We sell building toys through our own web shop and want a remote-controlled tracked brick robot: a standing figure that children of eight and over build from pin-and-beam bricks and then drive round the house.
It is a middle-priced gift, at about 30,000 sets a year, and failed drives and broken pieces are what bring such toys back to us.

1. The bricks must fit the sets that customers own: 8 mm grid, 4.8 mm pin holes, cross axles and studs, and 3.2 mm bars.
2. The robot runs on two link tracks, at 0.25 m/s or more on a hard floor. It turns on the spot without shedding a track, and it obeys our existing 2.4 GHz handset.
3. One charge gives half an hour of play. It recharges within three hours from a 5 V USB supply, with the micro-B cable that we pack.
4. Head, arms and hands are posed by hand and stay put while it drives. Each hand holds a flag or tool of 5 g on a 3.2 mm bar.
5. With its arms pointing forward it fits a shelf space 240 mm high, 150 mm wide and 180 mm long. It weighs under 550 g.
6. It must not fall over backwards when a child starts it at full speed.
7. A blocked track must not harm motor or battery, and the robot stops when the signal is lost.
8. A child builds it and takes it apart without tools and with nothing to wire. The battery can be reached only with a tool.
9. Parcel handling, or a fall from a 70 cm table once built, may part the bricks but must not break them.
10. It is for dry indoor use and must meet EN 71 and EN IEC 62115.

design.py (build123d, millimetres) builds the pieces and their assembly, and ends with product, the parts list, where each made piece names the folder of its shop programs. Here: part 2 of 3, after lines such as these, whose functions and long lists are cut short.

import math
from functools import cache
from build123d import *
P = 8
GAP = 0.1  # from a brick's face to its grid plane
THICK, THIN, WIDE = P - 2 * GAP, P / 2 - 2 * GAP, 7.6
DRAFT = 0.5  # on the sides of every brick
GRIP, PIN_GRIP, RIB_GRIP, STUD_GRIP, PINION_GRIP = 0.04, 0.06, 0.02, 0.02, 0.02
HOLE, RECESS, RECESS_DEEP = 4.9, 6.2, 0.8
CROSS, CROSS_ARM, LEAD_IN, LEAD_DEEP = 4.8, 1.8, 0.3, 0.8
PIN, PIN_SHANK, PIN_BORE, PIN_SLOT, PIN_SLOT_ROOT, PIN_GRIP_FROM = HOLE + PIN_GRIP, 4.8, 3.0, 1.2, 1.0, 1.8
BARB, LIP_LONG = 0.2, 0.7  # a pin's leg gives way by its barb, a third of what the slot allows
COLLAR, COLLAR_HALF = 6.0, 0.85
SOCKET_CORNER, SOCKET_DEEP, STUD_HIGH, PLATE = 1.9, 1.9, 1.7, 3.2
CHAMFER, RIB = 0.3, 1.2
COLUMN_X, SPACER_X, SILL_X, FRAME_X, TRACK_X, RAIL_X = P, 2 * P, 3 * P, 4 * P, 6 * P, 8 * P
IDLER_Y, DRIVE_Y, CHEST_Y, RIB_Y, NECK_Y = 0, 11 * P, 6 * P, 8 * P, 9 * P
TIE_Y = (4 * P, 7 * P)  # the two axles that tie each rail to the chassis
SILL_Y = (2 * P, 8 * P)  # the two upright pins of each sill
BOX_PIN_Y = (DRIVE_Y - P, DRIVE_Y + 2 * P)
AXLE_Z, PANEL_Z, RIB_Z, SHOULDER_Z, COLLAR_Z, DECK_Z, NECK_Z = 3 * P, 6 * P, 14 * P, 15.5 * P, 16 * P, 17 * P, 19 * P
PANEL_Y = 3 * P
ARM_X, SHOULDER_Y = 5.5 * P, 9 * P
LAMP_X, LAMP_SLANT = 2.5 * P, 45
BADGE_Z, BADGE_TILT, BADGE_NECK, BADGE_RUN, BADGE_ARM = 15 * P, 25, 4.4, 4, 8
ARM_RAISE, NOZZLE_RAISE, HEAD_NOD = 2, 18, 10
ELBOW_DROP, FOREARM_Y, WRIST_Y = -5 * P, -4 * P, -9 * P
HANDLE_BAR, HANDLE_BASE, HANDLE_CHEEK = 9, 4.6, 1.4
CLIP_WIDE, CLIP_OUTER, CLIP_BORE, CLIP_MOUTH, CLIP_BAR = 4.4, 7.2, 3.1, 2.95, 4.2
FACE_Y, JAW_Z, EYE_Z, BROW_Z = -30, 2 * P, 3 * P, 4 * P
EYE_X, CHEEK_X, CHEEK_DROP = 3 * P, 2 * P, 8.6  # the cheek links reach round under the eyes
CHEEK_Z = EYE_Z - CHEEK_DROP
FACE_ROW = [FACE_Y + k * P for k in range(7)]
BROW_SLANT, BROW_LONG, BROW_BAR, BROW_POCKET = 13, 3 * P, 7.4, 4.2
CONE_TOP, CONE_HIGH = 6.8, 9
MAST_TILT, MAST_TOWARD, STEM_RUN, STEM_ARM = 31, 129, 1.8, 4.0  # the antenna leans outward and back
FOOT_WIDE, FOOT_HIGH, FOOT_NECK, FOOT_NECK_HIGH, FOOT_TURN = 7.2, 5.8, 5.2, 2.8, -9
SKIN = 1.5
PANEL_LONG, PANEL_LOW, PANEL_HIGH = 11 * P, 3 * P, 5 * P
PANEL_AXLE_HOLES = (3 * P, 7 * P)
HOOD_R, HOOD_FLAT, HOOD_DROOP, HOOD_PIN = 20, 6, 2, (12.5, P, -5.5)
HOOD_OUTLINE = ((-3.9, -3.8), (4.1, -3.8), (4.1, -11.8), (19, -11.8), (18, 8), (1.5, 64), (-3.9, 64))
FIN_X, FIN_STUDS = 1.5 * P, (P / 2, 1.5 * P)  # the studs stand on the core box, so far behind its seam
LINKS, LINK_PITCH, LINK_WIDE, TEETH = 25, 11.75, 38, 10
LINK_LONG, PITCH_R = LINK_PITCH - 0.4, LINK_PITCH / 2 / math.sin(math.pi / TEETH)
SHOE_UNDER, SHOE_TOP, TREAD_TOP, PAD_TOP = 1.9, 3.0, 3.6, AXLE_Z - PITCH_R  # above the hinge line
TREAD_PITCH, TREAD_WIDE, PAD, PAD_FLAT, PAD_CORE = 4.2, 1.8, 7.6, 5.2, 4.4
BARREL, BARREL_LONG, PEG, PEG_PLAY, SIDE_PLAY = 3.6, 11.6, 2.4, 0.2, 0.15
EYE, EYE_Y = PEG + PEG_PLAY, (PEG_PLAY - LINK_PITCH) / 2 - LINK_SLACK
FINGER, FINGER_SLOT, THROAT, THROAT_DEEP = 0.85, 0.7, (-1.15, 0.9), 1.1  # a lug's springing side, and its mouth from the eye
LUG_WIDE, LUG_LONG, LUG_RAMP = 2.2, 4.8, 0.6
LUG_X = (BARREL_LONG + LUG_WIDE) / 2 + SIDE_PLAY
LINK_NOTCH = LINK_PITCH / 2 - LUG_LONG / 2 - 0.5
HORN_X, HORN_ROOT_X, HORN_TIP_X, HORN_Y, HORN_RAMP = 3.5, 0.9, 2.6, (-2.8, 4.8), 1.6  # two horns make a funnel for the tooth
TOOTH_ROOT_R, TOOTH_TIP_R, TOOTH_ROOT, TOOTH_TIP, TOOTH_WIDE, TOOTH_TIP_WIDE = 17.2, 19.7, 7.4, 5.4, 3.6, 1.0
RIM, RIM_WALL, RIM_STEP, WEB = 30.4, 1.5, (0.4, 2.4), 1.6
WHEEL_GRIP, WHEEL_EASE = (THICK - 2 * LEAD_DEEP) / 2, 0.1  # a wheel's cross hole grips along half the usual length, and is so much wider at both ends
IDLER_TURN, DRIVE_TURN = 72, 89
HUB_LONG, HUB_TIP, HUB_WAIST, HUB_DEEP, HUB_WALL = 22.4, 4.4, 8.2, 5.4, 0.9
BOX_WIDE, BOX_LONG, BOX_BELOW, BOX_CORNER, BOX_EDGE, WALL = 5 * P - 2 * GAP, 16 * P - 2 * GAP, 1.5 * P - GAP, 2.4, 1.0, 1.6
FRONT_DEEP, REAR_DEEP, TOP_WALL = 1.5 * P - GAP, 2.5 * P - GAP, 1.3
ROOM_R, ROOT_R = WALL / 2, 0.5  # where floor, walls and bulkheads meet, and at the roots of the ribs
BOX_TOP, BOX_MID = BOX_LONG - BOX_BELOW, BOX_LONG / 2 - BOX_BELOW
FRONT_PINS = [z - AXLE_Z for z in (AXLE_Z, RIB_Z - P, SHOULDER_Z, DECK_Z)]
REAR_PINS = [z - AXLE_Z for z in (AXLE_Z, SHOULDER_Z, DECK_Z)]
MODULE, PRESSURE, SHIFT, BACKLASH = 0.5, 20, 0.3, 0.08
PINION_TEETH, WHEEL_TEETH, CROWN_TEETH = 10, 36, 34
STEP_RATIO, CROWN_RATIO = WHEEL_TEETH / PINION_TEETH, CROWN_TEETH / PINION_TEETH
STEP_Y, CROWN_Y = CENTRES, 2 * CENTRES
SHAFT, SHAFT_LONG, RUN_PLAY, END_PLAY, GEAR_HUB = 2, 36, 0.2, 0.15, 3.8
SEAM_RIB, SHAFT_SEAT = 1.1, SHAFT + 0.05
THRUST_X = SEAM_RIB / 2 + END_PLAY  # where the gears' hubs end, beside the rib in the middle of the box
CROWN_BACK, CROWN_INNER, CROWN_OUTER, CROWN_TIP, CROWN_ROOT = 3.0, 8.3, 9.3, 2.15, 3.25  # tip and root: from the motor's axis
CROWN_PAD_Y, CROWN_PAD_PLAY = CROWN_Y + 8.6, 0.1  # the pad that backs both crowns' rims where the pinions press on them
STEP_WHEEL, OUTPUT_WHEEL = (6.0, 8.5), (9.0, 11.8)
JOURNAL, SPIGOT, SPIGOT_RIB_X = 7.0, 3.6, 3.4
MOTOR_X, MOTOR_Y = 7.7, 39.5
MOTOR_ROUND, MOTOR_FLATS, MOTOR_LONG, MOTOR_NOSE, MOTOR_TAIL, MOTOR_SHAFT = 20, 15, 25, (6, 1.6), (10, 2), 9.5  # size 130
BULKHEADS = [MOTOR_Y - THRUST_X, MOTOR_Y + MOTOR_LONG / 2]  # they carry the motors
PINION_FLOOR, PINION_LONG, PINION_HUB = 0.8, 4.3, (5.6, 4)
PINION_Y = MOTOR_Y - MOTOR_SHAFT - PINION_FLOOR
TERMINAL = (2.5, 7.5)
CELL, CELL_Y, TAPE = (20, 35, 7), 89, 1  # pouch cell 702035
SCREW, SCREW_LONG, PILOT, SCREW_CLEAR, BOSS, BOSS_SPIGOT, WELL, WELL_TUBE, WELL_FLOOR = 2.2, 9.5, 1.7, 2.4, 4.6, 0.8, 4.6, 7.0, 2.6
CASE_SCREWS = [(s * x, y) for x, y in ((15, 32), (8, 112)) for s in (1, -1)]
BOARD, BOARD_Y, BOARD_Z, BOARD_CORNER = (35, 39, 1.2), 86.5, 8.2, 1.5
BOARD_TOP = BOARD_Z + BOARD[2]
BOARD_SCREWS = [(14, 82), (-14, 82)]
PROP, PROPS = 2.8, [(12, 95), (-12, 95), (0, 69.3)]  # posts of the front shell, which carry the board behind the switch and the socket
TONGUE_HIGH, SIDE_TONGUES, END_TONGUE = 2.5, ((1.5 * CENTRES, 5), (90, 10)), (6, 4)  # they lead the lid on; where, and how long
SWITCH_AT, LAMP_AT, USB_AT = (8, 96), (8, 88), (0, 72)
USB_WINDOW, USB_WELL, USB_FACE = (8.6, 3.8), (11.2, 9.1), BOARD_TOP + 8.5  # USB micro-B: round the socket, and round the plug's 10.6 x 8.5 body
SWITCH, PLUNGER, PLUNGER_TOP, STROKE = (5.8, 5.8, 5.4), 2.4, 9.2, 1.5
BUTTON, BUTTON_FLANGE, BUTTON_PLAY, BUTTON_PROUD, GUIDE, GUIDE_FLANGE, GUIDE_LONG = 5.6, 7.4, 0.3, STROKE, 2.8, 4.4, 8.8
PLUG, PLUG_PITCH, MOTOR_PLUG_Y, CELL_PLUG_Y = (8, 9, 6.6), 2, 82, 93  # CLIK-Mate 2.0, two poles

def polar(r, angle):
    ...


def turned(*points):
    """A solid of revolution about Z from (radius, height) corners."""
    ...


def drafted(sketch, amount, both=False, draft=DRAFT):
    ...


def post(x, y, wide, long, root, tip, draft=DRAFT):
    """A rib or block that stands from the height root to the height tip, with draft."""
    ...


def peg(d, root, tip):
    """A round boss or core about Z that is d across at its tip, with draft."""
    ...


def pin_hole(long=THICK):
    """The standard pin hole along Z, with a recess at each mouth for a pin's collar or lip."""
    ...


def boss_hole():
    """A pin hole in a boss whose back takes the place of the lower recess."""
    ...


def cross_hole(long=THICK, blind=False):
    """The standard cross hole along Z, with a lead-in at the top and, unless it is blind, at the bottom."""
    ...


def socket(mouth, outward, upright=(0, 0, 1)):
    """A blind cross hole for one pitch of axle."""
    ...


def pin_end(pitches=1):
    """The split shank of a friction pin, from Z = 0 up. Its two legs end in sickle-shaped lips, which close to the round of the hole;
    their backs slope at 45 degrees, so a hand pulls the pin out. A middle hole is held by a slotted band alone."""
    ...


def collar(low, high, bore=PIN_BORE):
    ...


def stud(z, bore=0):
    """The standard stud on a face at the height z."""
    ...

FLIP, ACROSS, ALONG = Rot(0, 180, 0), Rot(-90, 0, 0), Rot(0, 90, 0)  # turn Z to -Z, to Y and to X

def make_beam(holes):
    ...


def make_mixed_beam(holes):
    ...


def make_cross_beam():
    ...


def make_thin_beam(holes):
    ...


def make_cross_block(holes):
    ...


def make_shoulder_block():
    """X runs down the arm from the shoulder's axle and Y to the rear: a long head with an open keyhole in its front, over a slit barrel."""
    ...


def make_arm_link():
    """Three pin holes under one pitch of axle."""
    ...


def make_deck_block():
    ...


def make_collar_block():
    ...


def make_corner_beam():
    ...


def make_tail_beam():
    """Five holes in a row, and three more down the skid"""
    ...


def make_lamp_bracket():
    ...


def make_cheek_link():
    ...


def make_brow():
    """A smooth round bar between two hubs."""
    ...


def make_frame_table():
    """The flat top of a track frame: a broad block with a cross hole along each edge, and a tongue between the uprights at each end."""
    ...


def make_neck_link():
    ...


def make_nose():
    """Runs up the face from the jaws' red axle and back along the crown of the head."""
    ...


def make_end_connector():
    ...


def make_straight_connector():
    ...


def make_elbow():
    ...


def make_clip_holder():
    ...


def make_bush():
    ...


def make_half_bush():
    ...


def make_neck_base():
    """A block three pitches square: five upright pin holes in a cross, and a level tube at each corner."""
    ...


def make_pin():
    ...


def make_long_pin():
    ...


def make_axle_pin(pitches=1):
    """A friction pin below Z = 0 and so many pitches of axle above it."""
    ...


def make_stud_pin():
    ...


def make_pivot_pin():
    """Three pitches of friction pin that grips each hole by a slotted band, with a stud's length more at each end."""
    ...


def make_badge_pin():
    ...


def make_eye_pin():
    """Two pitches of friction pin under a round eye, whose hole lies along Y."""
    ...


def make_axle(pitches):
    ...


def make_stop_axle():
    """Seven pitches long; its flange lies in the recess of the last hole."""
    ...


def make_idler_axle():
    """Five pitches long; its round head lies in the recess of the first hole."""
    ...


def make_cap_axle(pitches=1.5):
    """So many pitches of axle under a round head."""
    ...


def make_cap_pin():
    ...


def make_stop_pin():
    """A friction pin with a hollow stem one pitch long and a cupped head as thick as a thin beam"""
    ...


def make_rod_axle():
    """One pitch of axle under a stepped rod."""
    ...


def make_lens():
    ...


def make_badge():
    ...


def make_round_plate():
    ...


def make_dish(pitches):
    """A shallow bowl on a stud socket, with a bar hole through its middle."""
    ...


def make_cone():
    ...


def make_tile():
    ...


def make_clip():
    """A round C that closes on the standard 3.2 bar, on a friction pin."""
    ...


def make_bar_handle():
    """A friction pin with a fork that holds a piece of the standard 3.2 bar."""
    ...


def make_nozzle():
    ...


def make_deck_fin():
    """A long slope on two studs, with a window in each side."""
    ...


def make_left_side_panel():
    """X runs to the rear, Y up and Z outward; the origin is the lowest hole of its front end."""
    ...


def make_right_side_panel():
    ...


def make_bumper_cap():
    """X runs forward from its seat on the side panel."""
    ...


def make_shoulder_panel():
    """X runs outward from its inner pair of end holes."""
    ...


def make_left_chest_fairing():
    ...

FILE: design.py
@cache
def make_right_chest_fairing():
    with BuildPart() as fairing:
        add(mirror(make_left_chest_fairing(), Plane.YZ, mode=Mode.PRIVATE))
    return fairing.part


def hood_section(less=0):
    """The head fairing's crown across its length, or the room so far under it."""
    top, start = THICK / 2, HOOD_FLAT - THICK / 2
    with BuildSketch(Plane.XZ.rotated((-HOOD_DROOP, 0, 0))) as section:
        with Locations((start, top - HOOD_R)):
            Circle(HOOD_R - less)
            Rectangle(6 * P, 2 * (HOOD_R - less), align=(Align.MAX, Align.CENTER))
    return section.sketch


def head_fairing():
    """The left one: X outward and Y back from its front axle, Z up."""
    r = THICK / 2
    with BuildPart() as fairing:
        extrude(hood_section(), amount=9 * P, both=True)
        extrude(hood_section(SKIN), amount=9 * P, both=True, mode=Mode.SUBTRACT)
        with BuildSketch(Plane.XY.offset(-2 * P)) as plan:
            Polygon(*HOOD_OUTLINE, align=None)
            fillet(plan.vertices().group_by(Axis.Y)[-1], 2)
        extrude(amount=3 * P, mode=Mode.INTERSECT)
        for y in (GAP, 2 * P):
            add(post(0.5, y, P + 0.8, WIDE - 2 * GAP, r - 1, -r))
            add(socket((-r, round(y), 0), (-1, 0, 0)), mode=Mode.SUBTRACT)
        x, y, z = HOOD_PIN
        with BuildPart():  # the boss of the pin hole hangs from the skin
            add(post(x + RECESS_DEEP / 2, y, THICK - RECESS_DEEP, THICK + 2 * GAP, r, z))
            with Locations(Pos(x + RECESS_DEEP / 2, y, z) * ALONG):
                Cylinder(r, THICK - RECESS_DEEP - 2 * GAP)
            extrude(hood_section(SKIN / 4), amount=9 * P, both=True, mode=Mode.INTERSECT)
        add(Pos(x, y, z) * ALONG * peg(RECESS + GAP, 2 * P, r - 0.4), mode=Mode.SUBTRACT)
        add(Pos(x, y, z) * ALONG * pin_hole(), mode=Mode.SUBTRACT)
    return fairing.part


@cache
def make_left_head_fairing():
    return head_fairing()


@cache
def make_right_head_fairing():
    with BuildPart() as fairing:
        add(mirror(make_left_head_fairing(), Plane.YZ, mode=Mode.PRIVATE))
    return fairing.part


# ======== Track
def horn():
    """The guide horn on a link's +X side."""
    tip, (start, end) = -BARREL / 2, HORN_Y
    with BuildPart() as guide:
        with BuildSketch(Plane.XZ):
            Polygon((HORN_ROOT_X, SHOE_UNDER), (HORN_TIP_X, tip), (HORN_X - GAP, tip), (HORN_X, SHOE_UNDER), align=None)
        extrude(amount=P, both=True)
        with BuildSketch(Plane.YZ):
            Polygon((start, SHOE_UNDER), (start + HORN_RAMP, tip), (end - GAP, tip), (end, SHOE_UNDER), align=None)
        extrude(amount=P, both=True, mode=Mode.INTERSECT)
    return guide.part


@cache
def make_track_link():
    """Y runs along the chain and Z outward; the pegs at +Y snap into the lugs of the next link, whose thick side carries the pull."""
    hinge, notch, eye, tip = LINK_PITCH / 2, LINK_NOTCH, EYE / 2, -BARREL / 2
    nose, finger = -hinge - LUG_LONG / 2, EYE_Y + eye + FINGER
    with BuildPart() as link:
        with Locations((0, 0, SHOE_UNDER)):
            Box(LINK_WIDE, LINK_LONG, SHOE_TOP - SHOE_UNDER, align=(Align.CENTER, Align.CENTER, Align.MIN))
        with Locations((0, 0, SHOE_TOP)), GridLocations(0, TREAD_PITCH, 1, 3):
            Box(LINK_WIDE, TREAD_WIDE, TREAD_TOP - SHOE_TOP, align=(Align.CENTER, Align.CENTER, Align.MIN))
        add(turned((0, SHOE_TOP), (2.6, SHOE_TOP), (2.4, TREAD_TOP + 0.2), (0, TREAD_TOP + 0.2)))
        with GridLocations(2 * P, 0, 2, 1):
            add(turned((0, SHOE_TOP), (PAD / 2, SHOE_TOP), (PAD / 2, TREAD_TOP + GAP), (PAD_FLAT / 2, PAD_TOP), (0, PAD_TOP)))
            add(peg(PAD_CORE, SHOE_UNDER, PAD_TOP - RIB), mode=Mode.SUBTRACT)
        with Locations((0, -notch - 2, 0)):
            Box(BARREL_LONG + 2 * SIDE_PLAY, 4, 3 * P, mode=Mode.SUBTRACT)
        with Locations((0, notch + 2, 0)), GridLocations(2 * LUG_X, 0, 2, 1):
            Box(2 * LUG_X - BARREL_LONG, 4, 3 * P, mode=Mode.SUBTRACT)
        with Locations(Pos(0, hinge, 0) * ALONG):
            Cylinder(BARREL / 2, BARREL_LONG)
            Cylinder(PEG / 2, 2 * LUG_X + LUG_WIDE)
        add(post(0, hinge - 1.05, BARREL_LONG, 1.7, SHOE_TOP, 0))
        add([horn(), mirror(horn(), Plane.YZ, mode=Mode.PRIVATE)])
        add([post(side * LUG_X, (nose + finger) / 2, LUG_WIDE, finger - nose, SHOE_TOP, tip) for side in (1, -1)])
        with BuildSketch(Plane.YZ):
            Polygon((nose - 1, 0), (nose - 1, tip), (nose + LUG_RAMP, tip), (nose, 0), align=None)
            with Locations((EYE_Y, 0)):
                Circle(eye)
                Polygon((THROAT[1], 0), (THROAT[0], 0), (THROAT[0], -THROAT_DEEP), (-eye - GAP, -2), (eye, -2), (THROAT[1], -THROAT_DEEP), align=None)
                Polygon((eye - FINGER_SLOT, 0), (eye, 0), (eye, SHOE_UNDER), (eye - FINGER_SLOT, SHOE_UNDER), align=None)
        extrude(amount=LUG_X + LUG_WIDE, both=True, mode=Mode.SUBTRACT)
        with BuildSketch(Plane.YZ.offset(LUG_X), Plane.YZ.offset(-LUG_X)):  # a gusset behind each lug, clear of its finger
            start = finger + FINGER_SLOT
            Polygon((start, SHOE_TOP), (start + GAP, tip), (start + RIB, tip), (notch, SHOE_UNDER), (notch, SHOE_TOP), (PAD_CORE / 2, PAD_TOP - 1), (-PAD_CORE / 2, PAD_TOP - 1), align=None)
        extrude(amount=RIB / 2, both=True)
    return link.part


@cache
def make_sprocket():
    end, inner, (step, deep) = P - GAP, RIM / 2 - RIM_WALL, RIM_STEP
    rim = [(inner, WEB / 2), (inner + GAP, end - deep), (inner + GAP + step, end - deep), (inner + 1.5 * GAP + step, end), (RIM / 2 - GAP, end)]
    flank = [(0, TOOTH_WIDE / 2), (TOOTH_ROOT_R, TOOTH_WIDE / 2), (TOOTH_TIP_R, TOOTH_TIP_WIDE / 2), (RIM, TOOTH_TIP_WIDE / 2)]
    with BuildPart() as wheel:
        with BuildSketch():
            Circle(TOOTH_ROOT_R)
            with PolarLocations(0, TEETH):
                foot = TOOTH_ROOT_R - 0.5
                Polygon((foot, -TOOTH_ROOT / 2), (TOOTH_TIP_R, -TOOTH_TIP / 2), (TOOTH_TIP_R, TOOTH_TIP / 2), (foot, TOOTH_ROOT / 2), align=None)
            Circle(inner + 1, mode=Mode.SUBTRACT)
        extrude(amount=TOOTH_WIDE / 2, both=True)
        add(turned(*((r, -z) for r, z in flank), *flank[::-1]), mode=Mode.INTERSECT)  # the teeth taper, so they find their way between the horns
        add(turned((0, -WEB / 2), *((r, -z) for r, z in rim), (RIM / 2, 0), *rim[::-1], (0, WEB / 2)))
        with BuildSketch():
            Circle(P)
            with PolarLocations(P, 6):
                Circle(WIDE / 2)
        extrude(amount=THICK / 2, both=True, taper=DRAFT)
        with PolarLocations(P, 6):
            add(pin_hole(), mode=Mode.SUBTRACT)
        add(cross_hole(), mode=Mode.SUBTRACT)
        with PolarLocations(0, 2, angular_range=180):  # eased at both ends, so a child can slide the wheel on its axle
            add([post(0, 0, CROSS + WHEEL_EASE, CROSS_ARM + WHEEL_EASE, side * THICK / 2, side * WHEEL_GRIP / 2) for side in (1, -1)], mode=Mode.SUBTRACT)
    return wheel.part


def lozenge(less, z):
    """The hub piece's outline, or the room so far inside it."""
    r, waist = HUB_TIP / 2 - less, HUB_WAIST / 2 - less
    with BuildSketch(Plane.XY.offset(z)) as outline:
        with BuildLine():
            for s in (1, -1):
                x = s * (HUB_LONG - HUB_TIP) / 2
                ThreePointArc((x, -r), (x + s * r, 0), (x, r))
                Line((x, r), (0, waist))
                Line((x, -r), (0, -waist))
        make_face()
    return outline.sketch


def hub_pocket():
    return drafted(lozenge(HUB_WALL, HUB_DEEP), GAP + RIB - HUB_DEEP, draft=1)


@cache
def make_hub_piece():
    """A deep, tapering lozenge with a pin hole in its boss and two friction pins behind it."""
    with BuildPart() as hub:
        extrude(lozenge(0, GAP), amount=HUB_DEEP - GAP, dir=(0, 0, 1))
        add(hub_pocket(), mode=Mode.SUBTRACT)
        with Locations((0, 0, P / 2)):
            Cylinder(WIDE / 2, THICK)
            add(pin_hole(), mode=Mode.SUBTRACT)
        with GridLocations(2 * P, 0, 2, 1):
            add([FLIP * pin_end(), collar(-COLLAR_HALF, 2 * GAP, 0)])
    return hub.part


def track_point(s, span):
    """(y, z) of the hinge line from the middle of the front bend, s along it from that bend's top."""
    half = span + math.pi * PITCH_R
    lower, s = divmod(s % (2 * half), half)
    turn = max(s - span, 0) / PITCH_R
    y, z = min(s, span) + PITCH_R * math.sin(turn), PITCH_R * math.cos(turn)
    return (span - y, -z) if lower else (y, z)


def bisect(too_far, low, high):
    for _ in range(30):
        middle = (low + high) / 2
        low, high = (low, middle) if too_far(middle) else (middle, high)
    return middle


def hinge_marks(span):
    """How far along the hinge line each hinge lies; the first link stands upright at the front."""
    marks = [-PITCH_R * math.radians(90 + 180 / TEETH)]
    for _ in range(LINKS):
        last = track_point(marks[-1], span)
        marks.append(bisect(lambda s: math.dist(track_point(s, span), last) > LINK_PITCH, marks[-1], marks[-1] + 1.2 * LINK_PITCH))
    return marks


def link_places(x):
    """The links of one closed chain, with half its slack at each sprocket."""
    span = bisect(lambda s: hinge_marks(s)[-1] - hinge_marks(s)[0] < 2 * (s + math.pi * PITCH_R), DRIVE_Y, DRIVE_Y + P)
    points = [track_point(s, span) for s in hinge_marks(span)]
    return [Pos(x, (IDLER_Y + DRIVE_Y - span) / 2 + (a[0] + b[0]) / 2, AXLE_Z + (a[1] + b[1]) / 2) * Rot(math.degrees(math.atan2(b[1] - a[1], b[0] - a[0])), 0, 0)
            for a, b in zip(points, points[1:])]


# ======== Core box: gears
def involute(angle):
    return math.tan(angle) - angle


def half_tooth(teeth, shift, r):
    """Half the angle, in radians, that a tooth takes at the radius r."""
    pitch_r, pressure = MODULE * teeth / 2, math.radians(PRESSURE)
    thick = MODULE * (math.pi / 2 + 2 * shift * math.tan(pressure)) - BACKLASH / 2
    return thick / 2 / pitch_r + involute(pressure) - involute(math.acos(min(pitch_r * math.cos(pressure) / r, 1)))


def gear(teeth, z):
    """Involute teeth, the first on +X. Pinions are shifted outward and wheels inward."""
    shift = SHIFT if teeth == PINION_TEETH else -SHIFT
    pitch_r = MODULE * teeth / 2
    root, tip = pitch_r + MODULE * (shift - 1.25), pitch_r + MODULE * (shift + 0.9)
    start = max(pitch_r * math.cos(math.radians(PRESSURE)), root + 0.2)
    radii, corners = (root, start, (start + tip) / 2, tip), []
    with BuildSketch(Plane.XY.offset(z)) as outline:
        with BuildLine():
            for k in range(teeth):
                flanks = [[polar(r, 360 * k / teeth + side * math.degrees(half_tooth(teeth, shift, r))) for r in radii] for side in (-1, 1)]
                for flank in flanks:
                    Line(*flank[:2])
                    ThreePointArc(*flank[1:])
                Line(flanks[0][-1], flanks[1][-1])
                corners.append((flanks[0][0], flanks[1][0]))
            for this, following in zip(corners, corners[1:] + corners[:1]):
                Line(this[1], following[0])
        make_face()
    return outline.sketch


def crown_tooth(r):
    """A crown tooth's section at the radius r: the rack that meshes with the pinion where both move equally fast."""
    rolling = r / CROWN_RATIO
    lean = math.tan(math.acos(MODULE * PINION_TEETH / 2 * math.cos(math.radians(PRESSURE)) / rolling))
    half = math.pi * r / CROWN_TEETH - rolling * half_tooth(PINION_TEETH, SHIFT, rolling) - BACKLASH / 2
    with BuildSketch(Plane.YZ.offset(r)) as section:
        Polygon(*((s * (half + (depth - rolling) * lean), MOTOR_X - depth) for s, depth in ((-1, CROWN_ROOT), (1, CROWN_ROOT), (1, CROWN_TIP), (-1, CROWN_TIP))), align=None)
    return section.sketch


@cache
def make_motor_pinion():
    """Closed at its end, which stops on the shaft and lets the melt in at the middle; most of the grip lies in its hub."""
    r, top = (SHAFT - PINION_GRIP) / 2, PINION_LONG + PINION_HUB[1]
    with BuildPart() as pinion:
        extrude(gear(PINION_TEETH, 0), amount=PINION_LONG)
        add(peg(PINION_HUB[0], PINION_LONG, top))
        add(turned((0, PINION_FLOOR), (r, PINION_FLOOR), (r, top - CHAMFER), (r + CHAMFER, top), (0, top)), mode=Mode.SUBTRACT)
    return pinion.part


@cache
def make_crown_gear():
    """Z runs outward from the middle of the box, here and in the next two gears."""
    face = MOTOR_X - CROWN_ROOT
    with BuildPart() as crown:
        add(turned((0, THRUST_X), (GEAR_HUB / 2, THRUST_X), (GEAR_HUB / 2, CROWN_BACK), (CROWN_OUTER + GAP, CROWN_BACK), (CROWN_OUTER + GAP, face), (0, face)))
        tooth = loft([crown_tooth(CROWN_INNER), crown_tooth(CROWN_OUTER)], ruled=True, mode=Mode.PRIVATE)
        with PolarLocations(0, CROWN_TEETH):
            add(tooth)
        extrude(gear(PINION_TEETH, face), amount=OUTPUT_WHEEL[0] - END_PLAY - face)
        Cylinder((SHAFT + RUN_PLAY) / 2, BOX_WIDE, mode=Mode.SUBTRACT)
    return crown.part


@cache
def make_step_gear():
    with BuildPart() as step:
        add(peg(GEAR_HUB, STEP_WHEEL[0], THRUST_X))
        extrude(gear(WHEEL_TEETH, STEP_WHEEL[0]), amount=STEP_WHEEL[1] - STEP_WHEEL[0])
        extrude(gear(PINION_TEETH, STEP_WHEEL[1]), amount=OUTPUT_WHEEL[1] + 2 * GAP - STEP_WHEEL[1])
        Cylinder((SHAFT + RUN_PLAY) / 2, BOX_WIDE, mode=Mode.SUBTRACT)
    return step.part


@cache
def make_output_gear():
    """The last wheel, with the cross-axle socket in its hub."""
    end, shoulder = BOX_WIDE / 2, BOX_WIDE / 2 - WALL - END_PLAY
    with BuildPart() as output:
        add(peg(SPIGOT, OUTPUT_WHEEL[0], THRUST_X))
        extrude(gear(WHEEL_TEETH, OUTPUT_WHEEL[0]), amount=OUTPUT_WHEEL[1] - OUTPUT_WHEEL[0])
        add([peg(WIDE + 0.2, OUTPUT_WHEEL[1], shoulder), peg(JOURNAL, shoulder, end)])
        add(socket((0, 0, end), (0, 0, 1), (1, 0, 0)), mode=Mode.SUBTRACT)
    return output.part


# ======== Core box: shells
def box_block(less, deep):
    """The outside of a shell, or the room so far inside it."""
    with BuildSketch() as plan:
        with Locations((0, BOX_MID)):
            RectangleRounded(BOX_WIDE - 2 * less, BOX_LONG - 2 * less, BOX_CORNER - less)
    return drafted(plan.sketch, deep - less)


def bay(start, end, floor):
    """The room between two bulkheads or end walls, rounded in all its corners."""
    with BuildPart() as room:
        add(post(0, (start + end) / 2, BOX_WIDE - 2 * WALL, end - start, 0, floor))
        fillet(room.edges().filter_by(lambda edge: edge.center().Z > GAP), ROOM_R)
    return room.part


def seam_rib(x, y, wide, long, floor):
    """A rib that has its size at the seam, where a chamfer leads the gears and motors past it; its root is rounded into the floor."""
    more, margin = 2 * floor * math.tan(math.radians(DRAFT)), 2 * (ROOT_R + GAP)
    with BuildPart() as rib:
        add(post(x, y, wide + more, long + more, floor, 0))
        chamfer(rib.edges().group_by(Axis.Z)[0], CHAMFER)
        with Locations((x, y, floor + GAP)):
            Box(wide + more + margin, long + more + margin, 2 * GAP)
        fillet([edge for face in rib.faces().filter_by(Plane.XY) for wire in face.inner_wires() for edge in wire.edges()], ROOT_R)
    return rib.part


def seat(d, long):
    """A half bearing along Y, flared at the seam."""
    with BuildPart() as room:
        with BuildSketch(Plane.XZ):
            Circle(d / 2)
            Trapezoid(d + 2 * CHAMFER, 2 * CHAMFER, 45, align=(Align.CENTER, Align.MIN))
        extrude(amount=long / 2, both=True)
    return room.part


def tongue(long, floor):
    """A guide inside a wall whose face lies at X = 0; it stands past the seam and slopes back from the wall."""
    with BuildPart() as guide:
        with BuildSketch(Plane.XZ):
            Polygon((WALL / 2, floor), (WALL / 2, 0), (-GAP, 0), (-1.2 * GAP, 1 - TONGUE_HIGH), (-RIB / 2, -TONGUE_HIGH), (-RIB, -TONGUE_HIGH), (-RIB - 1.5 * GAP, floor), align=None)
        extrude(amount=long / 2, both=True)
        add(post(0, 0, P, long, floor, -TONGUE_HIGH), mode=Mode.INTERSECT)
    return guide.part


def shell(deep, pin_rows, bulkheads):
    """What both shells share: walls, pin bosses, the half bearings of the gears and the motors' cradle."""
    floor, side = deep - WALL, BOX_WIDE / 2
    boss_long, sideways = THICK - RECESS_DEEP - RIB, Rot(0, 0, 90)
    with BuildPart() as half:
        add(box_block(0, deep))
        fillet(half.edges().group_by(Axis.Z)[-1], BOX_EDGE)
        faces = [WALL - BOX_BELOW, *(y + s * SEAM_RIB / 2 for y in bulkheads for s in (-1, 1)), BOX_TOP - TOP_WALL]
        add([bay(start, end, floor) for start, end in zip(faces[::2], faces[1::2])], mode=Mode.SUBTRACT)
        foot = WALL - CHAMFER - GAP - BOX_BELOW
        add(seam_rib(0, (CROWN_PAD_Y + foot) / 2, SEAM_RIB, CROWN_PAD_Y - foot, floor))  # takes the thrust of all gears
        add(seam_rib(0, CROWN_PAD_Y, 2 * (CROWN_BACK - CROWN_PAD_PLAY), SEAM_RIB, floor))
        for s in (1, -1):
            add(seam_rib(s * SPIGOT_RIB_X, 0, SEAM_RIB, 10, floor))
            add(seam_rib(s * (OUTPUT_WHEEL[1] + 2 * GAP + THRUST_X), STEP_Y, SEAM_RIB, 7, floor))
            add(seam_rib(s * (OUTPUT_WHEEL[0] + SEAM_RIB / 2), CROWN_Y, SEAM_RIB, 7, floor))
            add([post(s * (side - RIB - boss_long / 2), y, boss_long, WIDE, floor, deep - THICK + GAP) for y in pin_rows])
            add([Pos(s * (side - THICK / 2), y, deep - THICK / 2) * Rot(0, s * 90, 0) * boss_hole() for y in pin_rows], mode=Mode.SUBTRACT)
            add([post(s * (side - THICK + RECESS_DEEP / 4), y, RIB, PIN_SHANK, floor - ROOM_R, floor + LIP_LONG) for y in pin_rows], mode=Mode.SUBTRACT)  # room for the pins' lips
            add([Pos(s * (side - WALL / 2), 0, 0) * sideways * seat(JOURNAL + RUN_PLAY, 4), Pos(s * SPIGOT_RIB_X, 0, 0) * sideways * seat(SPIGOT + RUN_PLAY + GAP, 3),
                 Pos(s * MOTOR_X, MOTOR_Y, 0) * seat(MOTOR_NOSE[0] + GAP, 4)], mode=Mode.SUBTRACT)
        with BuildSketch(Plane.XZ.offset(-BULKHEADS[1] - 2)):
            with GridLocations(2 * MOTOR_X, 0, 2, 1):
                Circle(MOTOR_ROUND / 2 + GAP)
            flat = MOTOR_X + MOTOR_FLATS / 2 + GAP / 2
            Polygon((-flat - GAP, 0), (flat + GAP, 0), (flat, MOTOR_ROUND / 2 + 1), (-flat, MOTOR_ROUND / 2 + 1), align=None, mode=Mode.INTERSECT)
            Trapezoid(2 * (flat + 1), 2, 45, align=(Align.CENTER, Align.MIN))
        extrude(amount=(MOTOR_LONG + GAP) / 2 + 2, mode=Mode.SUBTRACT)
        add([Pos(0, y, 0) * sideways * seat(SHAFT_SEAT, SHAFT_LONG) for y in (STEP_Y, CROWN_Y)], mode=Mode.SUBTRACT)
    return half.part


@cache
def make_front_shell():
    floor = FRONT_DEEP - WALL
    with BuildPart() as front:
        add(shell(FRONT_DEEP, FRONT_PINS, BULKHEADS))
        add([post(s * (CELL[0] / 2 + 1), CELL_Y, RIB, CELL[1] - 4, floor, floor - 5) for s in (1, -1)])  # the cell's pocket
        for (x, y), (dx, dy) in zip(CASE_SCREWS, ((1, 0), (-1, 0), (0, 1), (0, 1))):  # each boss is tied to its wall
            add(post(x + dx * BOSS / 2, y + dy * RIB, BOSS - 1, BOSS - 1, floor, 0))
        with Locations(*CASE_SCREWS):
            add(peg(BOSS, floor, -BOSS_SPIGOT))  # its end locates the rear shell
            add(peg(PILOT, -BOSS_SPIGOT, floor - 0.5), mode=Mode.SUBTRACT)
        with Locations(*PROPS):
            add(peg(PROP, floor, -BOARD_Z))
        for s in (1, -1):  # the long tongues also keep the leads out of the seam
            add([Pos(s * (BOX_WIDE / 2 - WALL), y, 0) * Rot(0, 0, 90 - s * 90) * tongue(long, floor) for y, long in SIDE_TONGUES])
            add(Pos(s * END_TONGUE[0], WALL - BOX_BELOW, 0) * Rot(0, 0, -90) * tongue(END_TONGUE[1], floor))
        add(Pos(0, BOX_TOP - TOP_WALL, 0) * Rot(0, 0, 90) * tongue(END_TONGUE[1], floor))
    return front.part


def rear_studs():
    taken = [*CASE_SCREWS, SWITCH_AT, LAMP_AT]
    grid = [(i * P, k * P) for i in range(-2, 3) for k in range(-1, 15)]
    return [p for p in grid if all(math.dist(p, q) > 6 for q in taken) and math.dist(p, USB_AT) > 9]


@cache
def make_rear_shell():
    floor, tail = REAR_DEEP - WALL, MOTOR_Y + MOTOR_LONG + THRUST_X
    with BuildPart() as rear:
        add(shell(REAR_DEEP, REAR_PINS, [*BULKHEADS, tail]))  # the last bulkhead keeps both motors in mesh; it is notched for their tail bearings and terminals
        add([post(s * MOTOR_X, tail, MOTOR_TAIL[0] + 1, P, -GAP, TERMINAL[1] + 1) for s in (1, -1)], mode=Mode.SUBTRACT)
        with Locations(*rear_studs()):
            add(stud(REAR_DEEP))
        with Locations(*(Pos(x, BOX_TOP, z) * ACROSS for x in (FIN_X, -FIN_X) for z in FIN_STUDS)):
            add(stud(-GAP))
        with Locations(*CASE_SCREWS):
            add(peg(WELL_TUBE, floor, 0))
            add(peg(WELL, REAR_DEEP, WELL_FLOOR), mode=Mode.SUBTRACT)
            Cylinder(SCREW_CLEAR / 2, 3 * WELL_FLOOR, mode=Mode.SUBTRACT)
            r = (BOSS + RUN_PLAY) / 2
            add(turned((0, 0), (r + CHAMFER, 0), (r, CHAMFER), (r, BOSS_SPIGOT), (0, BOSS_SPIGOT)), mode=Mode.SUBTRACT)
        with Locations(*BOARD_SCREWS):
            add(peg(BOSS, floor, BOARD_TOP))
            add(peg(PILOT, BOARD_TOP, floor + GAP), mode=Mode.SUBTRACT)
        add(post(*USB_AT, *(size + 2 * RIB for size in USB_WELL), floor, USB_FACE - RIB))
        add([post(*USB_AT, *USB_WELL, REAR_DEEP, USB_FACE), post(*USB_AT, *USB_WINDOW, USB_FACE - RIB, REAR_DEEP)], mode=Mode.SUBTRACT)
        with BuildSketch(Plane.XY.offset(floor)):
            with Locations(SWITCH_AT):
                Circle(BUTTON / 2 + RUN_PLAY)
            with Locations(LAMP_AT):
                Circle(GUIDE / 2)
        extrude(amount=WALL, mode=Mode.SUBTRACT)
    return rear.part


@cache
def make_button():
    """Z = 0 is the top of its flange, which stays clear of the rear wall. Pressed home it lies flush, so the shell stops the finger."""
    top = BUTTON_PLAY + WALL + BUTTON_PROUD
    with BuildPart() as button:
        add(turned((0, -RIB), (BUTTON_FLANGE / 2, -RIB), (BUTTON_FLANGE / 2, 0), (BUTTON / 2, 0), (BUTTON / 2 - 0.05, top - 0.4), (BUTTON / 2 - 0.4, top), (0, top)))
        deep = BOARD_TOP + PLUNGER_TOP - (REAR_DEEP - WALL - BUTTON_PLAY) + RIB
        with Locations((0, 0, -RIB)):
            Box(PLUNGER - GRIP, PLUNGER - GRIP, 2 * deep, mode=Mode.SUBTRACT)
    return button.part

@cache
def make_light_guide():
    """Z = 0 is the inside of the rear wall."""
    r, foot = (GUIDE + GRIP) / 2, WALL - GUIDE_LONG
    return turned((0, foot), (r, foot), (r, -RIB), (GUIDE_FLANGE / 2, -RIB), (GUIDE_FLANGE / 2, 0), (r, 0), (r, WALL - 0.2), (r - 0.2, WALL), (0, WALL))


@cache
def make_board():
    with BuildPart() as board:
        with BuildSketch():
            RectangleRounded(*BOARD[:2], BOARD_CORNER)
            with Locations(*((x, y - BOARD_Y) for x, y in BOARD_SCREWS)):
                Circle(SCREW_CLEAR / 2, mode=Mode.SUBTRACT)
        extrude(amount=BOARD[2])
    return board.part


# ======== Core box: bought parts
@cache
def make_motor():
    """Size 130; its shaft points along +Z from the face at Z = 0, and its flats face X."""
    with BuildPart() as motor:
        with BuildSketch():
            Circle(MOTOR_ROUND / 2)
            Rectangle(MOTOR_FLATS, MOTOR_ROUND + 1, mode=Mode.INTERSECT)
        extrude(amount=-MOTOR_LONG)
        Cylinder(MOTOR_NOSE[0] / 2, 2 * MOTOR_NOSE[1])
        with Locations((0, 0, -MOTOR_LONG)):
            Cylinder(MOTOR_TAIL[0] / 2, 2 * MOTOR_TAIL[1])
            with Locations((TERMINAL[0], TERMINAL[1]), (-TERMINAL[0], TERMINAL[1])):
                Box(1.6, 0.4, 2 * MOTOR_TAIL[1])
        Cylinder((SHAFT + GAP) / 2, 2 * MOTOR_LONG - 2, mode=Mode.SUBTRACT)
    return motor.part


@cache
def make_motor_shaft():
    return turned((0, 1.1 - MOTOR_LONG), (SHAFT / 2, 1.1 - MOTOR_LONG), (SHAFT / 2, MOTOR_SHAFT - 0.2), (SHAFT / 2 - 0.2, MOTOR_SHAFT), (0, MOTOR_SHAFT))


@cache
def make_gear_shaft():
    r = SHAFT / 2
    return turned((0, 0), (r - 0.2, 0), (r, 0.2), (r, SHAFT_LONG - 0.2), (r - 0.2, SHAFT_LONG), (0, SHAFT_LONG))


@cache
def make_screw():
    r, long = SCREW / 2, SCREW_LONG
    return turned((0, -long), (0.2, -long), (r, 1.76 - long), (r, 0), (2.1, 0), (2.1, 1.06), (1.4, 1.83), (0, 1.83))


@cache
def make_cell():
    with BuildPart() as cell:
        Box(*CELL)
        fillet(cell.edges().filter_by(Axis.Y), 1.5)
    return cell.part


@cache
def make_foam_tape():
    with BuildPart() as tape:
        Box(CELL[0] - 5, CELL[1] - 5, TAPE)
    return tape.part


@cache
def make_switch():
    with BuildPart() as switch:
        Box(*SWITCH, align=(Align.CENTER, Align.CENTER, Align.MIN))
        with Locations((0, 0, SWITCH[2])):
            Box(PLUNGER + GAP, PLUNGER + GAP, 2 * (SWITCH[2] - 1), mode=Mode.SUBTRACT)
    return switch.part


@cache
def make_switch_plunger():
    with BuildPart() as plunger:
        with Locations((0, 0, PLUNGER_TOP)):
            Box(PLUNGER, PLUNGER, PLUNGER_TOP - 1 - STROKE, align=(Align.CENTER, Align.CENTER, Align.MAX))
    return plunger.part


@cache
def make_lead_connector():
    """Header and keyed plug; the leads leave toward -Y."""
    with BuildPart() as connector:
        Box(*PLUG, align=(Align.CENTER, Align.CENTER, Align.MIN))
        with Locations((0, -PLUG[1] / 2, PLUG[2])):
            Box(2, 6, 1, mode=Mode.SUBTRACT)
    return connector.part


# ======== Placing
WAYS = {"+x": (1, 0, 0), "-x": (-1, 0, 0), "+y": (0, 1, 0), "-y": (0, -1, 0), "+z": (0, 0, 1), "-z": (0, 0, -1)}
HALF = P / 2


def at(x, y, z, axis, run=None):
    """A piece's origin at a point, its Z along axis and its X along run."""
    return Plane((x, y, z), x_dir=WAYS[run or ("+y" if "x" in axis else "+x")], z_dir=WAYS[axis]).location


def other_side(place, flat=False):
    """The same place on the robot's right, for a piece that is symmetric about its XZ plane or, if flat, its XY plane."""
    plane = Plane(place)
    origin, run, axis = (Vector(-v.X, v.Y, v.Z) for v in (plane.origin, plane.x_dir, plane.z_dir))
    return Plane(origin, x_dir=run, z_dir=-axis if flat else axis).location


def pair(piece, *places, flat=False):
    """Copies on the left and on the right."""
    return [p * piece for place in places for p in (place, other_side(place, flat))]


def alike(frames, piece, *places):
    """Copies in both arms, which are built alike and not mirrored."""
    return [frame * place * piece for place in places for frame in frames]


def wheel(x, y, turn, z=AXLE_Z):
    return at(x, y, z, "+x") * Rot(0, 0, turn)


def meshing(turn):
    """How far a pinion is turned that stands above a wheel which is turned so far."""
    return 270 + 180 / PINION_TEETH - (turn - 90) * STEP_RATIO


STEP_TURN = meshing(DRIVE_TURN)
CROWN_TURN = meshing(STEP_TURN)
PINION_TURN = 180 + 180 / PINION_TEETH + CROWN_RATIO * (CROWN_TURN - 90)
WHEELS = ((DRIVE_Y, DRIVE_TURN), (IDLER_Y, IDLER_TURN))
TRACK_FRAME = Pos(TRACK_X, sum(TIE_Y) / 2, AXLE_Z + P)
FRONT, REAR = at(0, DRIVE_Y, AXLE_Z, "-y", "+x"), at(0, DRIVE_Y, AXLE_Z, "+y", "-x")
REAR_FLOOR, FRONT_FLOOR = REAR_DEEP - WALL, FRONT_DEEP - WALL
LAMPS = [at(LAMP_X + x, CHEST_Y - HALF, COLLAR_Z + z, "-y") for x, z in ((0, 0), polar(2 * P, LAMP_SLANT))]
BADGE_PIN = at(0, CHEST_Y + HALF, BADGE_Z, "-y", "-z")
BADGE = BADGE_PIN * Pos(0, 0, BADGE_RUN) * Rot(0, BADGE_TILT, 0) * Pos(0, 0, BADGE_ARM)
ARMS = [Pos(s * ARM_X, SHOULDER_Y, SHOULDER_Z) * Rot(-ARM_RAISE, 0, 0) for s in (1, -1)]
FOREARMS = [arm * Pos(0, FOREARM_Y, ELBOW_DROP) for arm in ARMS]
REACH = WRIST_Y - FOREARM_Y
NOZZLE = Pos(0, P + HALF + HANDLE_BAR, -2 * P) * Rot(NOZZLE_RAISE, 0, 0)
HEAD = Pos(0, NECK_Y, NECK_Z) * Rot(HEAD_NOD, 0, 0)
BROW = HEAD * at(COLUMN_X, FACE_Y, BROW_Z, "-y") * Rot(0, 0, BROW_SLANT)
CHEEK = HEAD * at(COLUMN_X, FACE_Y, CHEEK_Z, "-y")
CHIN = HEAD * at(COLUMN_X, FACE_ROW[1], CHEEK_Z, "+y")
EAR = HEAD * Pos(EYE_X, FACE_ROW[2], EYE_Z)
ANTENNA = HEAD * Pos(-EYE_X, FACE_ROW[2], EYE_Z + HALF) * Rot(0, 0, MAST_TOWARD)
FOOT = ANTENNA * Pos(0, 0, STEM_RUN) * Rot(0, MAST_TILT, 0) * Pos(0, 0, STEM_ARM) * Rot(0, 0, FOOT_TURN)
DISH = FOOT * Pos(0, 0, FOOT_HIGH + FOOT_NECK_HIGH + GAP)
HOOD = HEAD * Pos(COLUMN_X, FACE_ROW[4], BROW_Z)
CONE = Pos(0, CHEST_Y - P, COLLAR_Z + HALF + GAP)

if __name__ == "__main__":
    pin, long_pin, axle_pin, long_axle_pin, stud_pin, cap_axle = make_pin(), make_long_pin(), make_axle_pin(1), make_axle_pin(1.5), make_stud_pin(), make_cap_axle()
    assembly = Compound(children=[
        # Core box
        FRONT * make_front_shell(),  # Front shell-1
        REAR * make_rear_shell(),  # Rear shell-1
        *pair(make_output_gear(), wheel(0, DRIVE_Y, DRIVE_TURN)),  # Output gear
        *pair(make_step_gear(), wheel(0, DRIVE_Y, STEP_TURN, AXLE_Z + STEP_Y)),  # Step gear
        *pair(make_crown_gear(), wheel(0, DRIVE_Y, CROWN_TURN, AXLE_Z + CROWN_Y)),  # Crown gear
        *pair(make_motor_pinion(), Pos(MOTOR_X, DRIVE_Y, AXLE_Z + PINION_Y) * Rot(0, 0, PINION_TURN)),  # Motor pinion
        *[at(s * MOTOR_X, DRIVE_Y, AXLE_Z + MOTOR_Y, "-z", "-x") * make_motor() for s in (1, -1)],  # Motor
        *pair(make_motor_shaft(), at(MOTOR_X, DRIVE_Y, AXLE_Z + MOTOR_Y, "-z")),  # Motor shaft
        *[at(-SHAFT_LONG / 2, DRIVE_Y, AXLE_Z + y, "+x") * make_gear_shaft() for y in (STEP_Y, CROWN_Y)],  # Gear shaft
        FRONT * Pos(0, CELL_Y, FRONT_FLOOR - TAPE / 2) * make_foam_tape(),  # Foam tape-1
        FRONT * Pos(0, CELL_Y, FRONT_FLOOR - TAPE - CELL[2] / 2) * make_cell(),  # Cell-1
        REAR * Pos(0, BOARD_Y, BOARD_Z) * make_board(),  # Board-1
        *[REAR * Pos(s * MOTOR_X, MOTOR_PLUG_Y, BOARD_Z) * FLIP * make_lead_connector() for s in (-1, 1)],  # Lead connector
        REAR * Pos(0, CELL_PLUG_Y, BOARD_Z) * Rot(180, 0, 0) * make_lead_connector(),  # Lead connector-3
        REAR * Pos(*SWITCH_AT, BOARD_TOP) * make_switch(),  # Switch-1
        REAR * Pos(*SWITCH_AT, BOARD_TOP) * make_switch_plunger(),  # Switch plunger-1
        REAR * Pos(*SWITCH_AT, REAR_FLOOR - BUTTON_PLAY) * make_button(),  # Button-1
        REAR * Pos(*LAMP_AT, REAR_FLOOR) * make_light_guide(),  # Light guide-1
        *[REAR * Pos(*place, BOARD_Z) * FLIP * make_screw() for place in BOARD_SCREWS],  # Board screw
        *[REAR * Pos(*place, WELL_FLOOR) * make_screw() for place in CASE_SCREWS],  # Case screw
        # Wheels and tracks
        *pair(make_sprocket(), wheel(TRACK_X, *WHEELS[0])),  # Sprocket
        *pair(make_sprocket(), wheel(TRACK_X, *WHEELS[1])),  # Idler
        *pair(make_axle(7), wheel(TRACK_X - P, *WHEELS[0])),  # Grey axle 7
        *pair(make_idler_axle(), wheel(TRACK_X, *WHEELS[1])),  # Black idler axle
        *pair(make_bush(), *(wheel(TRACK_X - P, *w) for w in WHEELS)),  # Grey bush
        *pair(make_hub_piece(), *(wheel(TRACK_X + HALF, *w) for w in WHEELS)),  # Brown hub piece
        *[place * make_track_link() for s in (1, -1) for place in link_places(s * TRACK_X)],  # Track link
        # Track frames
        *pair(make_beam(13), at(FRAME_X, IDLER_Y - P, AXLE_Z, "+x")),  # White beam 13
        *pair(make_end_connector(), at(RAIL_X, IDLER_Y, AXLE_Z, "+x"), at(RAIL_X, DRIVE_Y, AXLE_Z, "+x", "-y")),  # White end connector
        *pair(make_straight_connector(), *(at(RAIL_X, y, AXLE_Z, "+x") for y in TIE_Y)),  # White straight connector
        *pair(make_bush(), *(at(RAIL_X, y, AXLE_Z, "+y", "+z") for y in (IDLER_Y + 2 * P, DRIVE_Y - 2 * P))),  # White bush
        *pair(make_axle(3), *(at(RAIL_X, y, AXLE_Z, "+y") for y in (IDLER_Y + 2 * P, DRIVE_Y - 2 * P))),  # Grey axle 3
        *pair(make_axle(2), at(RAIL_X, sum(TIE_Y) / 2, AXLE_Z, "+y")),  # Red axle 2
        *pair(make_stop_axle(), *(at(TRACK_X - P, y, AXLE_Z, "+x") for y in TIE_Y)),  # Grey stop axle
        *pair(make_bush(), *(at(TRACK_X, y, AXLE_Z, "+x") for y in TIE_Y)),  # Black bush
        *pair(make_cross_block(2), *(at(TRACK_X + s * P, y, AXLE_Z, "+x", "+z") for s in (1, -1) for y in TIE_Y)),  # Grey cross block 2
        *pair(make_frame_table(), TRACK_FRAME),  # Grey frame table
        *pair(axle_pin, TRACK_FRAME * at(P, -P, 0, "+y"), TRACK_FRAME * at(P, P, 0, "-y")),  # Blue axle pin
        *pair(axle_pin, TRACK_FRAME * at(-P, -P, 0, "+y"), TRACK_FRAME * at(-P, P, 0, "-y")),  # Grey axle pin
        # Sills and side panels
        *pair(make_cross_block(3), at(SILL_X, SILL_Y[0] + 2 * P, AXLE_Z, "+x", "-y"), at(SILL_X, SILL_Y[1] - 2 * P, AXLE_Z, "+x")),  # Black cross block 3
        *pair(make_tail_beam(), at(SILL_X, BOX_PIN_Y[1], AXLE_Z, "+x"), flat=True),  # Black tail beam
        *pair(pin, at(SILL_X + HALF, SILL_Y[0] + P, AXLE_Z, "+x"), at(SILL_X + HALF, DRIVE_Y - 2 * P, AXLE_Z, "+x"), at(SILL_X - HALF, BOX_PIN_Y[1], AXLE_Z, "+x")),  # Black pin
        *pair(long_pin, at(SILL_X - HALF, BOX_PIN_Y[0], AXLE_Z, "+x"), at(COLUMN_X + HALF, CHEST_Y, AXLE_Z, "+x")),  # Blue long pin
        *pair(make_cross_block(2), at(SPACER_X, TIE_Y[0], AXLE_Z, "+x", "+z")),  # Grey cross block 2
        *pair(make_cap_pin(), at(SPACER_X, TIE_Y[0] - HALF, AXLE_Z + P, "-y")),  # Dark grey cap pin
        *pair(make_mixed_beam(2), at(SPACER_X, TIE_Y[1], AXLE_Z, "+x", "-y")),  # Black mixed beam 2
        *pair(make_beam(11), at(SILL_X, SILL_Y[0], AXLE_Z + P, "+z", "+y")),  # Grey beam 11
        *pair(make_beam(11), at(SILL_X, SILL_Y[0], AXLE_Z + 2 * P, "+z", "+y")),  # Black beam 11
        *pair(long_pin, *(at(SILL_X, y, AXLE_Z + HALF, "+z") for y in SILL_Y)),  # Blue long pin
        *pair(axle_pin, *(at(SILL_X, PANEL_Y + y, PANEL_Z - HALF, "+z") for y in PANEL_AXLE_HOLES)),  # Blue axle pin
        at(SILL_X, PANEL_Y, PANEL_Z, "+x") * make_left_side_panel(),  # Black left side panel
        at(-SILL_X, PANEL_Y, PANEL_Z, "+x") * make_right_side_panel(),  # Black right side panel
        *pair(pin, at(SILL_X, PANEL_Y - HALF, PANEL_Z + P, "+y")),  # Tan pin
        *pair(make_bumper_cap(), at(SILL_X, PANEL_Y - HALF, PANEL_Z + P, "+x", "-y")),  # White bumper cap
        *pair(pin, *(at(SILL_X, PANEL_Y + PANEL_LONG - HALF, PANEL_Z + z, "+y") for z in (P, 3 * P))),  # Black pin
        *pair(make_beam(5), at(SILL_X, PANEL_Y + PANEL_LONG, PANEL_Z, "+y", "+z")),  # Black beam 5
        *pair(make_hub_piece(), at(SILL_X + HALF, PANEL_Y + PANEL_LONG - 2 * P, PANEL_Z + 3 * P, "+x", "+z")),  # Brown hub piece
        # Chest
        *pair(make_beam(11), at(COLUMN_X, CHEST_Y, AXLE_Z, "+x", "+z")),  # White beam 11
        at(0, CHEST_Y, AXLE_Z, "+x", "+z") * make_beam(5),  # White beam 5
        at(0, CHEST_Y, AXLE_Z + 5 * P, "+x", "+z") * make_beam(3),  # White beam 3
        at(0, CHEST_Y, RIB_Z - 3 * P, "+x", "-y") * make_beam(2),  # White beam 2
        at(HALF, CHEST_Y - P, RIB_Z - 3 * P, "+x") * make_cap_pin(),  # Dark grey cap pin
        at(0, CHEST_Y, RIB_Z - P, "-x", "+y") * make_corner_beam(),  # White corner beam
        at(0, CHEST_Y, RIB_Z - 2 * P, "+x") * make_axle(3),  # Grey axle 3
        *[at(-HALF, CHEST_Y, AXLE_Z + k * P, "+x") * long_pin for k in (1, 4, 5, 7, 8, 10)],  # Black long pin
        at(-HALF, CHEST_Y + P, RIB_Z - P, "+x") * long_pin,  # Black long pin
        *pair(make_cross_block(3), at(COLUMN_X, CHEST_Y + P, RIB_Z - 2 * P, "+x", "+z")),  # White cross block 3
        at(-FRAME_X, RIB_Y, RIB_Z, "+y") * make_beam(9),  # Dark grey beam 9
        *[at(x, RIB_Y - HALF, RIB_Z, "+y") * pin for x in (COLUMN_X, 0, -COLUMN_X)],  # Black pin
        at(0, CHEST_Y + P, RIB_Z, "+y", "+z") * make_beam(2),  # White beam 2
        BADGE_PIN * make_badge_pin(),  # White badge pin
        BADGE * make_round_plate(),  # Tan round plate
        BADGE * Pos(0, 0, PLATE) * make_badge(),  # White badge
        at(FRAME_X, RIB_Y - P, RIB_Z, "-y") * make_left_chest_fairing(),  # White left chest fairing
        at(-FRAME_X, RIB_Y - P, RIB_Z, "-y") * make_right_chest_fairing(),  # White right chest fairing
        *pair(long_pin, at(FRAME_X, RIB_Y - HALF, RIB_Z, "+y")),  # Blue long pin
        *pair(make_cross_block(2), at(FRAME_X, RIB_Y + P, RIB_Z - P, "+x", "+z")),  # Dark grey cross block 2
        *pair(axle_pin, at(SILL_X + HALF, RIB_Y + P, RIB_Z - P, "+x")),  # Grey axle pin
        *pair(make_corner_beam(), at(SILL_X, RIB_Y, RIB_Z - P, "-x", "+y"), flat=True),  # Dark grey corner beam
        *pair(cap_axle, at(SILL_X + HALF, RIB_Y, RIB_Z - 2 * P, "+x")),  # Orange cap axle
        *pair(pin, at(SILL_X - HALF, BOX_PIN_Y[0], RIB_Z - P, "+x")),  # Black pin
        *pair(make_stop_pin(), at(SILL_X + HALF, SHOULDER_Y + 2 * P, RIB_Z - P, "+x")),  # Black stop pin
        # Collar and lamps
        at(-FRAME_X, CHEST_Y + P, COLLAR_Z, "+y") * make_collar_block(),  # Dark grey collar block
        *pair(pin, at(COLUMN_X, CHEST_Y + HALF, COLLAR_Z, "+y")),  # Black pin
        *pair(make_lamp_bracket(), at(LAMP_X, CHEST_Y, COLLAR_Z, "-y"), flat=True),  # Grey lamp bracket
        *pair(stud_pin, *LAMPS),  # Grey stud pin
        *pair(make_round_plate(), *(lamp * Pos(0, 0, GAP) for lamp in LAMPS)),  # Grey round plate
        *pair(make_lens(), *(lamp * Pos(0, 0, GAP + PLATE) for lamp in LAMPS)),  # Amber lens
        at(0, CHEST_Y - P, COLLAR_Z, "+z", "+y") * make_end_connector(),  # White end connector
        *[place * axle_pin for place in (at(0, CHEST_Y + HALF, COLLAR_Z, "-y"), at(0, CHEST_Y - P, COLLAR_Z + HALF, "+z"))],  # Grey axle pin
        CONE * make_cone(),  # White cone
        CONE * Pos(0, 0, CONE_HIGH + GAP) * make_dish(2),  # Grey dish 2
        # Deck and shoulders
        *pair(axle_pin, at(SPACER_X, NECK_Y - P - HALF, COLLAR_Z, "+y")),  # Blue axle pin
        *pair(make_end_connector(), at(SPACER_X, NECK_Y, COLLAR_Z, "+z", "-y")),  # Black end connector
        at(-SPACER_X, NECK_Y, DECK_Z, "+z") * make_beam(5),  # Dark grey beam 5
        at(-SILL_X, CHEST_Y + P, DECK_Z, "+z") * make_beam(7),  # Dark grey beam 7
        *pair(pin, *(at(x, y, DECK_Z - HALF, "+z") for x, y in ((SPACER_X, NECK_Y), (SILL_X, CHEST_Y + P), (FRAME_X, CHEST_Y + P)))),  # Black pin
        *pair(make_beam(6), at(SILL_X, BOX_PIN_Y[1], DECK_Z, "+x", "-y")),  # Orange beam 6
        *pair(make_deck_block(), at(FRAME_X, BOX_PIN_Y[1], DECK_Z, "+x", "-y")),  # Grey deck block
        *pair(make_beam(5), at(SILL_X, BOX_PIN_Y[1], SHOULDER_Z, "+x", "-y")),  # Black beam 5
        *pair(make_beam(6), at(FRAME_X, BOX_PIN_Y[1], SHOULDER_Z, "+x", "-y")),  # Black beam 6
        *pair(long_pin, *(at(SILL_X - HALF, y, z, "+x") for z in (DECK_Z, SHOULDER_Z) for y in BOX_PIN_Y)),  # Black long pin
        *pair(axle_pin, *(at(FRAME_X + HALF, SHOULDER_Y + y, DECK_Z, "+x") for y in (0, 2 * P))),  # Blue axle pin
        *pair(make_shoulder_panel(), at(FRAME_X + P, SHOULDER_Y, DECK_Z, "+z")),  # Orange shoulder panel
        *pair(make_deck_fin(), at(FIN_X, DRIVE_Y + FIN_STUDS[0], DECK_Z + HALF, "+x"), flat=True),  # Grey deck fin
        # Neck
        at(0, NECK_Y, DECK_Z + HALF, "+z") * pin,  # Black pin
        at(0, NECK_Y, DECK_Z + P, "+z") * make_neck_base(),  # White neck base
        *pair(make_eye_pin(), at(COLUMN_X, NECK_Y, NECK_Z - HALF, "+z", "+y")),  # Black eye pin
        at(-HALF, NECK_Y, NECK_Z, "+x") * long_pin,  # Blue long pin
        # Upper arms
        *pair(long_axle_pin, ARMS[0] * at(-P, 0, 0, "+x")),  # Black long axle pin
        *pair(make_half_bush(), ARMS[0] * at(-0.75 * P, 0, 0, "+x")),  # Black half bush
        *alike(ARMS, make_shoulder_block(), at(0, 0, 0, "+x", "-z")),  # White shoulder block
        *alike(ARMS, make_thin_beam(2), at(0.75 * P, 0, -2 * P, "+x", "-z")),  # White thin beam 2
        *alike(ARMS, make_thin_beam(4), at(-0.75 * P, 0, -2 * P, "+x", "-z")),  # White thin beam 4
        *alike(ARMS, make_axle(2), at(0, 0, -2 * P, "+x"), at(0, 0, -3 * P, "+x"), at(0, FOREARM_Y + P + HALF, ELBOW_DROP, "+y")),  # Red axle 2
        *alike(ARMS, make_cross_beam(), at(0, 0, -3 * P, "+x", "-z")),  # Black cross beam
        *alike(ARMS, make_cap_axle(1), at(-P, 0, ELBOW_DROP + P, "-x"), at(-P, 0, ELBOW_DROP, "-x")),  # Black short cap axle
        *alike(ARMS, make_elbow(), at(0, 0, ELBOW_DROP, "+x", "-y")),  # White elbow
        *alike(ARMS, make_end_connector(), at(0, FOREARM_Y, ELBOW_DROP, "+z", "+y")),  # Grey end connector
        *alike(ARMS, make_arm_link(), at(0, P, -2 * P, "+y", "-z")),  # White arm link
        *alike(ARMS, long_axle_pin, at(0, P + HALF, -3 * P, "+y")),  # Red long axle pin
        *alike(ARMS, make_bush(), at(0, 2 * P, -3 * P, "+y", "+z"), at(0, 3 * P, -3 * P, "+y")),  # Grey bush
        *alike(ARMS, make_bar_handle(), at(0, P + HALF, -2 * P, "+y")),  # Grey bar handle
        *alike(ARMS, make_clip(), NOZZLE * at(0, CLIP_BAR, 0, "-y", "+z")),  # Dark grey clip
        *alike(ARMS, make_nozzle(), NOZZLE * at(0, CLIP_BAR + GAP, 0, "+y")),  # Grey nozzle
        # Forearms
        *alike(FOREARMS, make_pivot_pin(), Pos()),  # Black pivot pin
        *alike(FOREARMS, make_tile(), at(0, 0, P + HALF, "+z"), at(0, 0, -P - HALF, "-z")),  # White tile
        *alike(FOREARMS, make_beam(2), *(at(0, 0, z, "+z", "-y") for z in (P, -P))),  # Black beam 2
        *alike(FOREARMS, make_corner_beam(), *(at(0, REACH, z, "-z", "+y") for z in (P, -P))),  # Orange corner beam
        *alike(FOREARMS, make_beam(4), at(0, -P, 0, "+z", "-y")),  # Orange beam 4
        *alike(FOREARMS, make_mixed_beam(5), at(P, -P, 0, "+z", "-y")),  # Orange mixed beam 5
        *alike(FOREARMS, long_pin, *(at(0, y, -HALF, "+z") for y in (-P, -2 * P, REACH))),  # Black long pin
        *alike(FOREARMS, make_thin_beam(5), *(at(P, 0, s * 0.75 * P, "+z", "-y") for s in (1, -1))),  # Orange thin beam 5
        *alike(FOREARMS, make_axle(2), Pos(P, -2 * P, 0), Pos(P, -4 * P, 0)),  # Black axle 2
        *alike(FOREARMS, make_rod_axle(), at(P, 0, P, "+z"), at(P, 0, -P, "-z")),  # Black rod axle
        *alike(FOREARMS, make_beam(1), Pos(P, 0, 0)),  # Dark grey beam 1
        *alike(FOREARMS, cap_axle, at(P, REACH, P + HALF, "+z"), at(P, REACH, -P - HALF, "-z")),  # Black cap axle
        *alike(FOREARMS, make_clip_holder(), at(0, REACH, 0, "+z", "-y")),  # Dark grey clip holder
        # Hands
        *alike(FOREARMS, make_clip(), at(0, REACH - P - HALF, 0, "-y", "+z")),  # Dark grey clip
        # Head
        HEAD * at(0, 0, 0, "+x") * make_neck_link(),  # Grey neck link
        HEAD * at(0, 0, 0, "+x") * make_nose(),  # White nose
        *pair(make_cross_block(3), HEAD * at(COLUMN_X, FACE_ROW[2], BROW_Z, "+y", "-z")),  # White cross block 3
        *pair(make_beam(3), HEAD * at(COLUMN_X, FACE_ROW[3], JAW_Z, "+x", "+z")),  # White beam 3
        *[HEAD * at(-HALF, FACE_ROW[k], z, "+x") * long_pin for k, z in ((2, JAW_Z), (3, JAW_Z), (3, BROW_Z))],  # Black long pin
        HEAD * at(-EYE_X, FACE_ROW[1], EYE_Z, "+y") * make_beam(7),  # Dark grey beam 7
        *pair(stud_pin, HEAD * at(EYE_X, FACE_Y + HALF, EYE_Z, "-y")),  # Grey stud pin
        *pair(make_lens(), HEAD * at(EYE_X, FACE_Y + HALF - GAP, EYE_Z, "-y")),  # Clear lens
        *pair(make_beam(1), BROW * Pos(0, 0, -P)),  # Dark grey beam 1
        *pair(long_pin, BROW * Pos(0, 0, -P - HALF)),  # Black long pin
        *pair(make_brow(), BROW),  # Grey brow
        *pair(make_cap_pin(), BROW * Pos(BROW_LONG, 0, HALF)),  # Dark grey cap pin
        *pair(make_cheek_link(), CHEEK, flat=True),  # Grey cheek link
        *pair(make_cheek_link(), CHIN, flat=True),  # White cheek link
        *pair(long_pin, CHEEK * at(0, CHEEK_DROP, -HALF, "-z"), CHEEK * at(P, 0, -HALF, "-z")),  # Blue long pin
        *pair(pin, CHEEK * Pos(0, 0, -HALF), CHIN * Pos(0, CHEEK_DROP, HALF)),  # Black pin
